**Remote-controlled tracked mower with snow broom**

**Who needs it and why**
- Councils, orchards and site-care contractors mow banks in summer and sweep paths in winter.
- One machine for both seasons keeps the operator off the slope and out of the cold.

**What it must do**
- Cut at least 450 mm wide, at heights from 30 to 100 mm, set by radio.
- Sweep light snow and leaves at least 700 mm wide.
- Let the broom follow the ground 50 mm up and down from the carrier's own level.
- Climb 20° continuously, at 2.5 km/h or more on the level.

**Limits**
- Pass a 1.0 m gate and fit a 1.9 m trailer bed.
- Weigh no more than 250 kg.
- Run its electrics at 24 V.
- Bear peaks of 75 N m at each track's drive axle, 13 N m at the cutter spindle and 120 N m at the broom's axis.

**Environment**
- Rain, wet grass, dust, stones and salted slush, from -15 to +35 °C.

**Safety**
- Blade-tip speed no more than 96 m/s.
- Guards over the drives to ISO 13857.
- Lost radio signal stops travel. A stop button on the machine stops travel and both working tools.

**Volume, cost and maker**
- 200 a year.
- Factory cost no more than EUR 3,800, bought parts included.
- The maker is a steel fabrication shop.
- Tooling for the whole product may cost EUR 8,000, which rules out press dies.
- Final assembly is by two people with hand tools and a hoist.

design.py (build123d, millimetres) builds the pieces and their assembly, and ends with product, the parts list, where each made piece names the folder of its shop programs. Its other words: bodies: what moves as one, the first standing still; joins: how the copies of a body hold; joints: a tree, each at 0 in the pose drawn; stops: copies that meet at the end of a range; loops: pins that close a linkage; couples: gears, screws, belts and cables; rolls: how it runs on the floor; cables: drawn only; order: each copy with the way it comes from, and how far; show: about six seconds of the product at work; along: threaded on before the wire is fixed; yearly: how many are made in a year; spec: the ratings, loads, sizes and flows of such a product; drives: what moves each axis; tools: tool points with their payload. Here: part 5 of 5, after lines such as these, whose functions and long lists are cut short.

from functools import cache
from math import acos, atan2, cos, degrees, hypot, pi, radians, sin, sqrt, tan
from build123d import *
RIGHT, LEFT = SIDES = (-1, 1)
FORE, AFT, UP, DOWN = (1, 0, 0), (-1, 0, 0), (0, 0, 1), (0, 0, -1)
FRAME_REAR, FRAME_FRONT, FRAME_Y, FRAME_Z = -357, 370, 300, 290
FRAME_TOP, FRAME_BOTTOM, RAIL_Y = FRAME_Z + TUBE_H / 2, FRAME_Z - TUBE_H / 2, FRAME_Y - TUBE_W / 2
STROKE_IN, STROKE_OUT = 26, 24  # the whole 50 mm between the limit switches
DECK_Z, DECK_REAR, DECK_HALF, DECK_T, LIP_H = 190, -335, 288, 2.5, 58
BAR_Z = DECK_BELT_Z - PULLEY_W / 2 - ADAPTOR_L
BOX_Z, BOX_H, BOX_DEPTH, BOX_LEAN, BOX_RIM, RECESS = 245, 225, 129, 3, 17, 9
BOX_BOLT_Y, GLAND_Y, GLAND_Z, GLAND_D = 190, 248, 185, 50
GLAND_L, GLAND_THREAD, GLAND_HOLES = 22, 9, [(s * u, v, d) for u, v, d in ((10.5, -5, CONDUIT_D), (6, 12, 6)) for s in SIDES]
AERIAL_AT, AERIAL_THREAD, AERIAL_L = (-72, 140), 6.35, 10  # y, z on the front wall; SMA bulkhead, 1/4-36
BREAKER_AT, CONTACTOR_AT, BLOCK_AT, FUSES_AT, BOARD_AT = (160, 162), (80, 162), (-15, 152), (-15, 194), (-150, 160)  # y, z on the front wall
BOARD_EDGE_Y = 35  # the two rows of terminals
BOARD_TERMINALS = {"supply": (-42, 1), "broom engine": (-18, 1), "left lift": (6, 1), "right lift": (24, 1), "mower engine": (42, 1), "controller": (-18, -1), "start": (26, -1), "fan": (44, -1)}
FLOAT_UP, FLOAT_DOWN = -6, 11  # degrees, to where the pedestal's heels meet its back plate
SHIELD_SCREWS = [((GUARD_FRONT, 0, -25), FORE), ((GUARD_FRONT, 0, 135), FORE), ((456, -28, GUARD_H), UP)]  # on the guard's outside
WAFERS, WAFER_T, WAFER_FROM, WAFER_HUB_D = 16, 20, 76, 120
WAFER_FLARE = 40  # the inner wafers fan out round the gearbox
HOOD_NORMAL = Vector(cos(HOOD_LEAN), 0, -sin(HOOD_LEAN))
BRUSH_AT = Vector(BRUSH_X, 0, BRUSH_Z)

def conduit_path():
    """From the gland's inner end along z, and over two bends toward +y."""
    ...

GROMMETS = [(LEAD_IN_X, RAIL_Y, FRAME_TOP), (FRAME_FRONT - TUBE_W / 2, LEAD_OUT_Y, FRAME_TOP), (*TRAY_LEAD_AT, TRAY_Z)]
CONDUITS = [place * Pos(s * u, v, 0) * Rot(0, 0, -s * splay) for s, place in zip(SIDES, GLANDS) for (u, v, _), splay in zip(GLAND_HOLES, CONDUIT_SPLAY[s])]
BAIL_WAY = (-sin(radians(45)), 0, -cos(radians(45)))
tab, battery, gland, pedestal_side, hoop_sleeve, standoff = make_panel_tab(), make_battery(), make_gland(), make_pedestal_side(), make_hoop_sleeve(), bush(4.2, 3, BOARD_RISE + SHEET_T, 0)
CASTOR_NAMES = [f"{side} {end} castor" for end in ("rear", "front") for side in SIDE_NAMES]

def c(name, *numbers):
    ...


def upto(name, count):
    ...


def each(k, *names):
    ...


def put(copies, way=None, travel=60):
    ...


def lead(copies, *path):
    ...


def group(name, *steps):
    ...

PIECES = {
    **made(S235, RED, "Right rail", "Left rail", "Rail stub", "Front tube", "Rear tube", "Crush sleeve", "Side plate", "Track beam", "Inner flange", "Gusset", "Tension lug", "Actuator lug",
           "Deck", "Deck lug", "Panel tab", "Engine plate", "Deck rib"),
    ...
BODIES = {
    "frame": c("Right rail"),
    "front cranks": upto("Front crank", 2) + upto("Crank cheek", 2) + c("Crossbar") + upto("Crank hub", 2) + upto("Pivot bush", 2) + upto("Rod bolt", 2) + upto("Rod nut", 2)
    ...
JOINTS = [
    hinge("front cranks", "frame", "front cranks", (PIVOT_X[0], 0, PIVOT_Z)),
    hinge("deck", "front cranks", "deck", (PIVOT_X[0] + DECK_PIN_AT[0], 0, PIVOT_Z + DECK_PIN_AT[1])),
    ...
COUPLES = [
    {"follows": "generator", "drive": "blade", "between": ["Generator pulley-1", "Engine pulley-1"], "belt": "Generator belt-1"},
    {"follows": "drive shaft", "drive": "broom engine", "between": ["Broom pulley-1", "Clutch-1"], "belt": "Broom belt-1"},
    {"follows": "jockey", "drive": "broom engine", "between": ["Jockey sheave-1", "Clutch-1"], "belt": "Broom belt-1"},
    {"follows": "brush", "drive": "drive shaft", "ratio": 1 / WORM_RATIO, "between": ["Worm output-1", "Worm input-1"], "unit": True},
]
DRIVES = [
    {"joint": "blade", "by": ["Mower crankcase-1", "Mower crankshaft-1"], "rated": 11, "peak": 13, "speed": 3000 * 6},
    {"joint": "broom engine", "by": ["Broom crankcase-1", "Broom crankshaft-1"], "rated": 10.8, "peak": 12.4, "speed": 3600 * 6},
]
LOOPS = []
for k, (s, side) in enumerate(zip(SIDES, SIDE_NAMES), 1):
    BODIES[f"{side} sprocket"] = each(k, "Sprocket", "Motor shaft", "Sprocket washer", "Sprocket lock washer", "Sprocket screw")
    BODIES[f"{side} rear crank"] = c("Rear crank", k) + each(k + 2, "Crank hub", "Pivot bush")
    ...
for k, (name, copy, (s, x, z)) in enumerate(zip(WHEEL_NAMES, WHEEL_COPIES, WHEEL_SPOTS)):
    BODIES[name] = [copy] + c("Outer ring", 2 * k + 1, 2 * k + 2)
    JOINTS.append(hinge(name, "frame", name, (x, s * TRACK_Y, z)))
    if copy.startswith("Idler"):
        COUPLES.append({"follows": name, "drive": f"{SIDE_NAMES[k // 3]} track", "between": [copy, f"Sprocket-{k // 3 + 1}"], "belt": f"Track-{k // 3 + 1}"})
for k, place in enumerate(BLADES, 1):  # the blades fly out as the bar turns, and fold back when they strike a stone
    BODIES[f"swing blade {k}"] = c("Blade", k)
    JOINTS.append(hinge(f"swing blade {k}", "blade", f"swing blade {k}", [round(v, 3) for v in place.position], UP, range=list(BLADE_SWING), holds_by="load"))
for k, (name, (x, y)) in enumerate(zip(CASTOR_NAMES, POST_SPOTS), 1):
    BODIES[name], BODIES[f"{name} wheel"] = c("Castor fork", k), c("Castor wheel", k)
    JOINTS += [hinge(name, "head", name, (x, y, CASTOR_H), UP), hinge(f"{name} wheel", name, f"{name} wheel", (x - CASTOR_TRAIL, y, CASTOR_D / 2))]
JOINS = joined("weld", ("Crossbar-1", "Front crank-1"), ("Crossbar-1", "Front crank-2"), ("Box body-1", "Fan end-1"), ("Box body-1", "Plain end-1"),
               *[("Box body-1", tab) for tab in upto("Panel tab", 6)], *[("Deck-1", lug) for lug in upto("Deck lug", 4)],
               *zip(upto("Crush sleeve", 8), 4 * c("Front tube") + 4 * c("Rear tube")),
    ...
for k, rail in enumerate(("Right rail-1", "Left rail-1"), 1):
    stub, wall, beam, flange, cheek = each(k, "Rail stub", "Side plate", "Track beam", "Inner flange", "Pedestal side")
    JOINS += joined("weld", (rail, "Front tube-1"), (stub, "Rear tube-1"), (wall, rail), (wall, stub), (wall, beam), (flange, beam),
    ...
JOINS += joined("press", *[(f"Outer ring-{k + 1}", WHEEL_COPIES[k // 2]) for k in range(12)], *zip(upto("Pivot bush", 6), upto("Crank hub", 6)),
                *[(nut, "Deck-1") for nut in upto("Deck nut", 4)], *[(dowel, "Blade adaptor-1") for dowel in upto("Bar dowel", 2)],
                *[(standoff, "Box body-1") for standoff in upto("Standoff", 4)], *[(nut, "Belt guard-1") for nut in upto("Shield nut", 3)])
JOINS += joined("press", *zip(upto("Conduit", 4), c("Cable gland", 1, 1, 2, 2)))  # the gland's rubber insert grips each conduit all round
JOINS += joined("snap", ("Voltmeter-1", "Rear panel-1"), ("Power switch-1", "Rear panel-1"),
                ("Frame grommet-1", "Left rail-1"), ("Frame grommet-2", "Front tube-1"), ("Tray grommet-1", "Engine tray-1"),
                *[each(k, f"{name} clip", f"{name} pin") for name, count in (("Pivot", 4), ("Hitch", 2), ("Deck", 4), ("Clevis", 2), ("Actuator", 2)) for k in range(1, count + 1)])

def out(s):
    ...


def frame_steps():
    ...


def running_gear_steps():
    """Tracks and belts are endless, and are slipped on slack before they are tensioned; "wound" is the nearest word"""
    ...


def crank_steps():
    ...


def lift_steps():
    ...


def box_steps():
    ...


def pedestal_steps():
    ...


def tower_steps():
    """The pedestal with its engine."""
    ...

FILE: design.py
def head_steps():
    ahead, behind = tuple(HOOD_NORMAL), tuple(-HOOD_NORMAL)
    steps = [
        put(c("Torque tube")), put(c("Head flange"), AFT), put(c("Head saddle"), UP, 150), put(c("Head channel"), FORE, 220), put(c("Gearbox flange"), FORE),
        group("hoop", put(c("Hoop")), put(upto("Hoop sleeve", 2), UP, 40), put(upto("Threaded boss", 2), DOWN, 20)), put(["@hoop"], UP, 110),
        put(c("Belt housing"), AFT), put(upto("Head bolt", 4), AFT, 30), put(each(1, "Bearing flange", "Bearing insert"), AFT), put(upto("Bearing bolt", 2), AFT, 40),
        *[lead(c("Head nut", k), (20, 0, 0), (0, 0, -160)) for k in range(1, 7)],
        put(c("Hood"), FORE, 400), lead(upto("Hood bolt", 4), Vector(behind) * 75, (0, 0, -200)), put(upto("Hood nut", 4), ahead, 20),
        *[group(f"castor arm {k}", put(c("Castor arm", k)), put(c("Post socket", k), DOWN, 30), put(c("Post guide", k), UP)) for k in (1, 2)], put(upto("Arm spacer", 4), DOWN, 20), put(["@castor arm 1"], DOWN, 140), put(["@castor arm 2"], DOWN, 140),
        put(upto("Hoop bolt", 2), UP, 70), put(upto("Hoop nut", 2), DOWN, 20), put(upto("Arm lock washer", 2), DOWN, 20), put(upto("Arm screw", 2), DOWN, 40),
        group("drive shaft", put(c("Drive shaft")), put(c("Shaft key", 2), out(LEFT), 15)), put(["@drive shaft"], FORE, 450),
        lead(c("Insert set screw"), (0, 0, -12), (-120, 0, 0)), put(c("Shaft key", 1), out(LEFT), 15), put(c("Broom pulley"), AFT, 50), lead(c("Pulley set screw"), (0, 0, 55), (-80, 0, 0)),
        group("gearbox", put(each(1, "Worm case", "Worm input", "Worm output")), put(c("Gearbox stay"), UP), put(upto("Stay screw", 2), UP, 20)),
        put(["@gearbox"], FORE, 60), *[lead(c("Worm case screw", 2 * k - 1, 2 * k), (-25, 0, 0), (0, s * 450, 0)) for k, s in enumerate(SIDES, 1)],
        put(upto("Stay bolt", 2), UP, 25), lead(upto("Stay nut", 2), (0, 0, -40), (0, 450, 0)),
        group("brush shaft", put(c("Brush shaft")), put(c("Brush key"), FORE, 15)), put(["@brush shaft"], out(RIGHT), 450)]
    for k, s in enumerate(SIDES, 1):
        steps += [
            group(f"post sleeve {k}", put(c("Post sleeve", k)), put(c("Threaded boss", k + 2), out(s), 20)), put([f"@post sleeve {k}"], AFT, 40),
            group(f"rear post {k}", put(c("Rear post", k)), put(each(k, "Castor stem", "Castor fork", "Castor wheel"), DOWN, 25)),
            put([f"@rear post {k}"], DOWN, 70), group(f"height screw {k}", put(c("Height knob", k)), put(c("Height nut", k), DOWN, 50)), put([f"@height screw {k}"], UP, 45),
            put(c("Lock knob", k), out(s), 25),
            group(f"front post {k}", put(c("Front post", k)), put(each(k + 2, "Castor stem", "Castor fork", "Castor wheel"), DOWN, 25)), put([f"@front post {k}"], DOWN, 290),
            put(c("Lock pin", k), out(RIGHT), 70), put(c("Pin bail", k), BAIL_WAY, 20),
            group(f"core {k}", put(c("Brush core", k)), put(c("Core plate", k), out(-s), 30)), put([f"@core {k}"], out(s), 360),
            put(c("Shear bolt", k), FORE, 45), put(c("Shear nut", k), AFT, 20)]
    for k, s in enumerate(SIDES, 1):
        stack = c("Flared wafer", k) + [f"Wafer-{(k - 1) * (WAFERS - 1) + n}" for n in range(1, WAFERS)]
        steps += [put([copy], out(s), (WAFERS - n + 1) * WAFER_T + WAFER_FLARE) for n, copy in enumerate(stack)]
        steps += [put(c(name, k), out(s), 30) for name in ("Brush disc", "Disc lock washer", "Disc screw")]
    return steps


def drive_steps():
    """The head goes onto the pedestal, then the belt and its guards."""
    return [group("head", *head_steps()), put(["@head"], FORE, 100),
            *[put(c(name, *numbers), out(s), 30) for name in ("Housing washer", "Housing screw") for s, numbers in zip(SIDES, ((1, 2, 3), (4, 5, 6)))],
            {"put": c("Broom belt"), "in_place": "wound"}, group("guard", put(c("Belt guard")), put(upto("Shield nut", 2), AFT, 15), put(c("Shield nut", 3), DOWN, 15)),
            put(["@guard"], out(LEFT), 220), put(upto("Guard bolt", 2), UP, 25), put(upto("Guard nut", 2), DOWN, 20), put(c("Belt shield"), out(RIGHT), 190),
            *[put(c(name, k), way, 20) for k, (_, way) in enumerate(SHIELD_SCREWS, 1) for name in ("Shield washer", "Shield screw")],
            put(c("Shield washer", 4), UP, 20), put(c("Shield bolt"), UP, 25), put(c("Guard nut", 3), DOWN, 20),
            put(c("Pulley cover"), DOWN, 70), put(upto("Pulley cover screw", 2), AFT, 20)]


def copies_of(steps):
    return [copy for step in steps for copy in step.get("put") or copies_of(step["steps"]) if not copy.startswith("@")]


ORDER = [*frame_steps(), *running_gear_steps(), *box_steps(), *crank_steps(), *pedestal_steps(), *lift_steps(), *drive_steps()]
BODIES["head"] = [copy for copy in copies_of(tower_steps() + drive_steps()) if not any(copy in body for body in BODIES.values())]


def cable(d, finish, start, *points):
    """A cable that leaves its first point along start and meets its last along that point's direction; a point is (x, y, z[, body][, direction])."""
    through = []
    for k, p in enumerate(points):
        before, after = Vector(points[max(k - 1, 0)][:3]), Vector(points[min(k + 1, len(points) - 1)][:3])
        smooth = (Vector(p[:3]) - before).normalized() + (after - Vector(p[:3])).normalized() if 0 < k < len(points) - 1 else after - before
        way = start if k == 0 else next((v for v in p[3:] if isinstance(v, tuple)), smooth)
        through.append([next((v for v in p[3:] if isinstance(v, str)), "frame"), list(p[:3]), [round(v, 3) for v in Vector(way).normalized()]])
    return {"d": d, "finish": finish, "through": through}


def terminal(name, *way):
    """The top of a terminal on the relay board."""
    u, row = BOARD_TERMINALS[name]
    return FRAME_REAR - 25, BOARD_AT[0] - u, BOX_Z + BOARD_AT[1] + row * BOARD_EDGE_Y, *way


def gland(s, hole):
    """Both ends of a cable's way through the gland on side s; holes 0 and 2 are the inner ones, 1 and 3 the outer."""
    u, v, _ = GLAND_HOLES[hole]
    return [(FRAME_REAR + x, s * (GLAND_Y + u), BOX_Z + GLAND_Z + v, FORE) for x in (-GLAND_THREAD, GLAND_L)]


def sleeved(s, hole):
    """A cable's way through the gland on side s, and on through the conduit in that hole."""
    path = CONDUITS[s + 1 + hole] * conduit_path()
    return gland(s, hole) + [(*[round(v, 1) for v in path @ u], tuple(path % u)) for u in (0.63, 1)]


def through_grommet(k, way, body="frame"):
    x, y, z = GROMMETS[k]
    return [(x, y, z - 2 + run * way[2], body, way) for run in (-8, 8)]


PLUS, MINUS, SHEATH, GREY, SIGNAL = "red rubber", "black rubber", "black plastic", "#9a9ca0 rubber", "#2060c0 rubber"
TO_RIGHT, TO_LEFT = out(RIGHT), out(LEFT)

# 24 V battery rail: two 12 V 12 Ah batteries in series, 63 A breaker, 10 mm2 wire; the generator feeds it with 28 V, 54 A at most, through the second breaker.
# 24 V switched rail: contactor (120 A) to the distribution block. Its coil (0.1 A) hangs on a 3 A fuse, the power switch and the stop button in series, so the button cuts all drives.
# Track motors (29 A rated, limited to 38 A), their Hall sensors (5 V) and brakes (0.5 A): the controller's two 60 A channels, Hall inputs and brake outputs,
# by one hybrid cable each, of three 4 mm2 cores and seven of 0.25 mm2.
# Relay board: 15 A fuse, 1.5 mm2. Actuators (2 A each, limit switches inside): relays K1 and K2, by the grey leads. Fan (0.1 A): relay board. Voltmeter: 1 A fuse.
# Ignitions: relays K3 (mower) and K4 (broom) earth them when the switched rail or the radio signal fails, or each by its own radio switch.
# Mower starter solenoid (3 A): relay K5, by radio or start button, and only while K3 lets that engine run.
# Mower starter motor (40 A for seconds): its own 10 mm2 lead from the switched rail, and back by the earth strap and the generator's minus core.
# The receiver is in the controller, whose switch outputs reach the board by a six-core cable; a coaxial lead joins it to the aerial outside the box.
# The broom engine's stop lead passes the left track inside the frame's tubes, and has slack at the hitch.
CABLES = [
    # batteries, breakers, contactor, controller
    cable(6, PLUS, UP, (-446, 234.5, 348), (-428, 222, 368), (-402, 200, 358), (-389, 182, 351), (-389, 169, 367, UP)),
    cable(6, PLUS, UP, (-446, 83.5, 348), (-446, 104, 369, TO_LEFT), (-446, 124.5, 348, DOWN)),
    cable(6, MINUS, UP, (-446, -26.5, 348), (-441, -24, 368), (-420, -21, 384), (-395, -21, 385, FORE)),
    cable(6, PLUS, UP, (-389, 169, 447), (-395, 150, 462), (-420, 120, 452), (-440, 100, 428), (-417, 93, 415, FORE)),
    cable(6, PLUS, AFT, (-417, 67, 415), (-438, 44, 412, TO_RIGHT), (-420, 16, 409), (-395, 15, 409, FORE)),
    cable(6, PLUS, AFT, (-395, -33, 409), (-416, -48, 407), (-408, -92, 372), (-405, -118, 330), (-405, -126, 277, DOWN)),
    cable(6, MINUS, AFT, (-395, -45, 385), (-413, -56, 364), (-396, -92, 330), (-389, -126, 277, DOWN)),
    cable(6, PLUS, DOWN, (-375, 151, 367), (-375, 169, 350, TO_LEFT), (-389, 215, 352), (-420, 240, 374), (-444, 238, 348, DOWN)),
    cable(6, MINUS, DOWN, (-380, 136, 383), (-383, 112, 360), (-402, 45, 358), (-416, 12, 372), (-395, 3, 385, FORE)),
    # fuses, power switch, stop button, coil, voltmeter
    cable(3, PLUS, UP, (-400, 169, 447), (-412, 160, 458), (-400, 110, 444), (-372, 50, 446), (-370, 20, 446, TO_RIGHT)),
    cable(3, PLUS, AFT, (-381, 8, 446), (-420, 0, 442), (-446, -24, 420), (-440, -45, 350), (-432, -66, 326), (-446, -78, 323, AFT)),
    cable(3, PLUS, FORE, (-446, -78, 309), (-428, -88, 318), (-418, -86, 370), (-416, -78, 388), (-429, -76, 392, AFT)),
    cable(3, PLUS, FORE, (-429, -68, 398), (-418, -58, 398), (-430, -20, 398), (-432, 55, 396), (-413, 73, 393.5, FORE)),
    cable(3, MINUS, AFT, (-413, 87, 393.5), (-428, 76, 384), (-420, 35, 382), (-395, 15, 385, FORE)),
    cable(5, SHEATH, AFT, (-395, -9, 409), (-412, -4, 422), (-400, 6, 432), (-381, 8, 432, FORE)),
    cable(4, SHEATH, FORE, (-451, -193, 395), (-436, -176, 408), (-432, -100, 432), (-410, -46, 432), (-381, -38, 432, FORE)),
    # relay board
    cable(5, SHEATH, AFT, (-381, -40, 446), (-400, -56, 446), (-404, -90, 441), terminal("supply", FORE)),
    cable(5, SIGNAL, UP, (-413, -178, 291), (-410, -160, 335), (-402, -138, 366), terminal("controller", FORE)),
    cable(3, SIGNAL, FORE, (-441, -193, 316), (-420, -190, 330), (-402, -180, 366), terminal("start", FORE)),
    cable(3, SHEATH, TO_LEFT, (-378, -273, 394), (-386, -240, 384), (-396, -210, 374), terminal("fan", FORE)),
    cable(3, SHEATH, UP, (-385, -145, 291), (-382, -118, 332), (-386, -82, 366), (FRAME_REAR - AERIAL_L, AERIAL_AT[0], BOX_Z + AERIAL_AT[1], FORE)),
    # track motors, mower engine, generator
    cable(12, SHEATH, UP, (-429, -230, 277), (-428, -242, 372), (-404, -254, 418), *sleeved(RIGHT, 1), (-216, -256, 441), (-205, -212, 434), (-204, -172, 430), (-204, -153, 394, DOWN)),
    cable(12, SHEATH, UP, (-429, -126, 277), (-444, -124, 380), (-450, -80, 440), (-452, 40, 456, TO_LEFT), (-450, 170, 448), (-424, 240, 432), *sleeved(LEFT, 1),
          (-214, 205, 436), (-204, 170, 430), (-204, 153, 394, DOWN)),
    cable(12, SHEATH, AFT, terminal("mower engine"), (-422, -212, 434), (-408, -240, 427), *sleeved(RIGHT, 0), (-200, -222, 457), (-150, -185, 432),
          (-110, -188, 325, "deck"), (-72, -198, 258, "deck"), (-12, -168, 255, "deck"), (0, -108, 264, "deck", TO_LEFT)),
    cable(6, PLUS, AFT, (-395, -45, 409), (-420, -66, 424), (-428, -150, 452), (-408, -232, 446), *gland(RIGHT, 2), (-288, -219, 461), (-222, -188, 473), (-142, -204, 446),
          (-70, -196, 350, "deck"), (25, -172, 295, "deck"), (52, -134, 289, "deck", TO_LEFT)),
    cable(12, SHEATH, TO_LEFT, (-406, 178, 425), (-406, 197, 425, TO_LEFT), *sleeved(LEFT, 0), (-216, 181, 415), (-246, 110, 420), (-333, 24, 380, "deck"),
          (-319, -27, 350, "deck"), (-241, -28, 326, "deck", FORE)),
    cable(6, MINUS, FORE, (-201, -28, 326, "deck"), (-165, -10, 322, "deck"), (-150, 35, 280, "deck"), (-106, 35, 254, "deck", FORE)),
    # actuators, broom engine
    cable(6, GREY, AFT, terminal("right lift"), (-412, -196, 450), (-400, -246, 444), *gland(RIGHT, 3), (-296, -259, 451), (-254, -262, 461), (-130, -262, 464), (10, -274, 450),
          (68, -280, 435, "right actuator", (0.6, 0, -0.8))),
    cable(6, GREY, AFT, terminal("left lift"), (-410, -130, 452), (-425, -40, 460), (-432, 150, 461), (-408, 240, 448), *gland(LEFT, 3), (-290, 257, 448), (-240, 259, 447), (-150, 263, 440), (0, 272, 452),
          (68, 280, 435, "left actuator", (0.6, 0, -0.8))),
    cable(6, SHEATH, AFT, terminal("broom engine"), (-402, -112, 456), (-406, 0, 462), (-412, 130, 463), (-398, 228, 445), *gland(LEFT, 2), (-296, 244, 446), (-250, 247, 440),
          (-205, 248, 432), (-150, 256, 420), (-114, 277, 375), *through_grommet(0, DOWN), *[(x, RAIL_Y, 275, FORE) for x in (-70, 40, 160, 305)], (350, 230, 275, TO_RIGHT),
          *through_grommet(1, UP), (362, 185, 392), (405, 165, 432), (398, 138, 478, "head"), *through_grommet(2, UP, "head"),
          (372, 128, 560, "head"), (325, 112, 570, "head"), (286, 62, 582, "head", TO_RIGHT)),
]

product = {
    "name": "Remote-controlled tracked mower with snow broom",
    "yearly": 200,
    "pieces": PIECES,
    "bodies": BODIES,
    "joins": JOINS,
    "joints": JOINTS,
    "stops": [{"joint": "head float", "at": angle, "between": ["Pedestal side-1", "Pedestal back-1"]} for angle in (FLOAT_UP, FLOAT_DOWN)],
    "loops": LOOPS,
    "couples": COUPLES,
    "drives": DRIVES,
    "rolls": {"along": FORE, "wheels": [[f"{name} wheel", copy] for name, copy in zip(CASTOR_NAMES, upto("Castor wheel", 4))]},
    "tools": [{"on": "Blade bar-1", "at": [0, 0, DECK_Z + BAR_Z], "payload_kg": 0}, {"on": "Brush shaft-1", "at": list(BRUSH_AT), "payload_kg": 0}],
    "cables": CABLES,
    "order": ORDER,
    "show": [
        {"move": {"right lift": -STROKE_IN, "left lift": -STROKE_IN, "blade": 720}, "seconds": 1.5},
        {"move": {"roll": 600, "right track": 360, "left track": 360, "blade": 2160, "broom engine": 5400}, "seconds": 3, "steady": True},
        {"move": {"right lift": STROKE_OUT, "left lift": STROKE_OUT, "blade": 2880, "broom engine": 8100}, "seconds": 1.5},
    ],
    "spec": {
        "grams": 195000,
        "volts": 24,
        "loads": [{"joint": "right track", "newton_metres": 75}, {"joint": "left track", "newton_metres": 75}, {"joint": "brush", "newton_metres": 120}, {"joint": "blade", "newton_metres": 13}],
    },
}
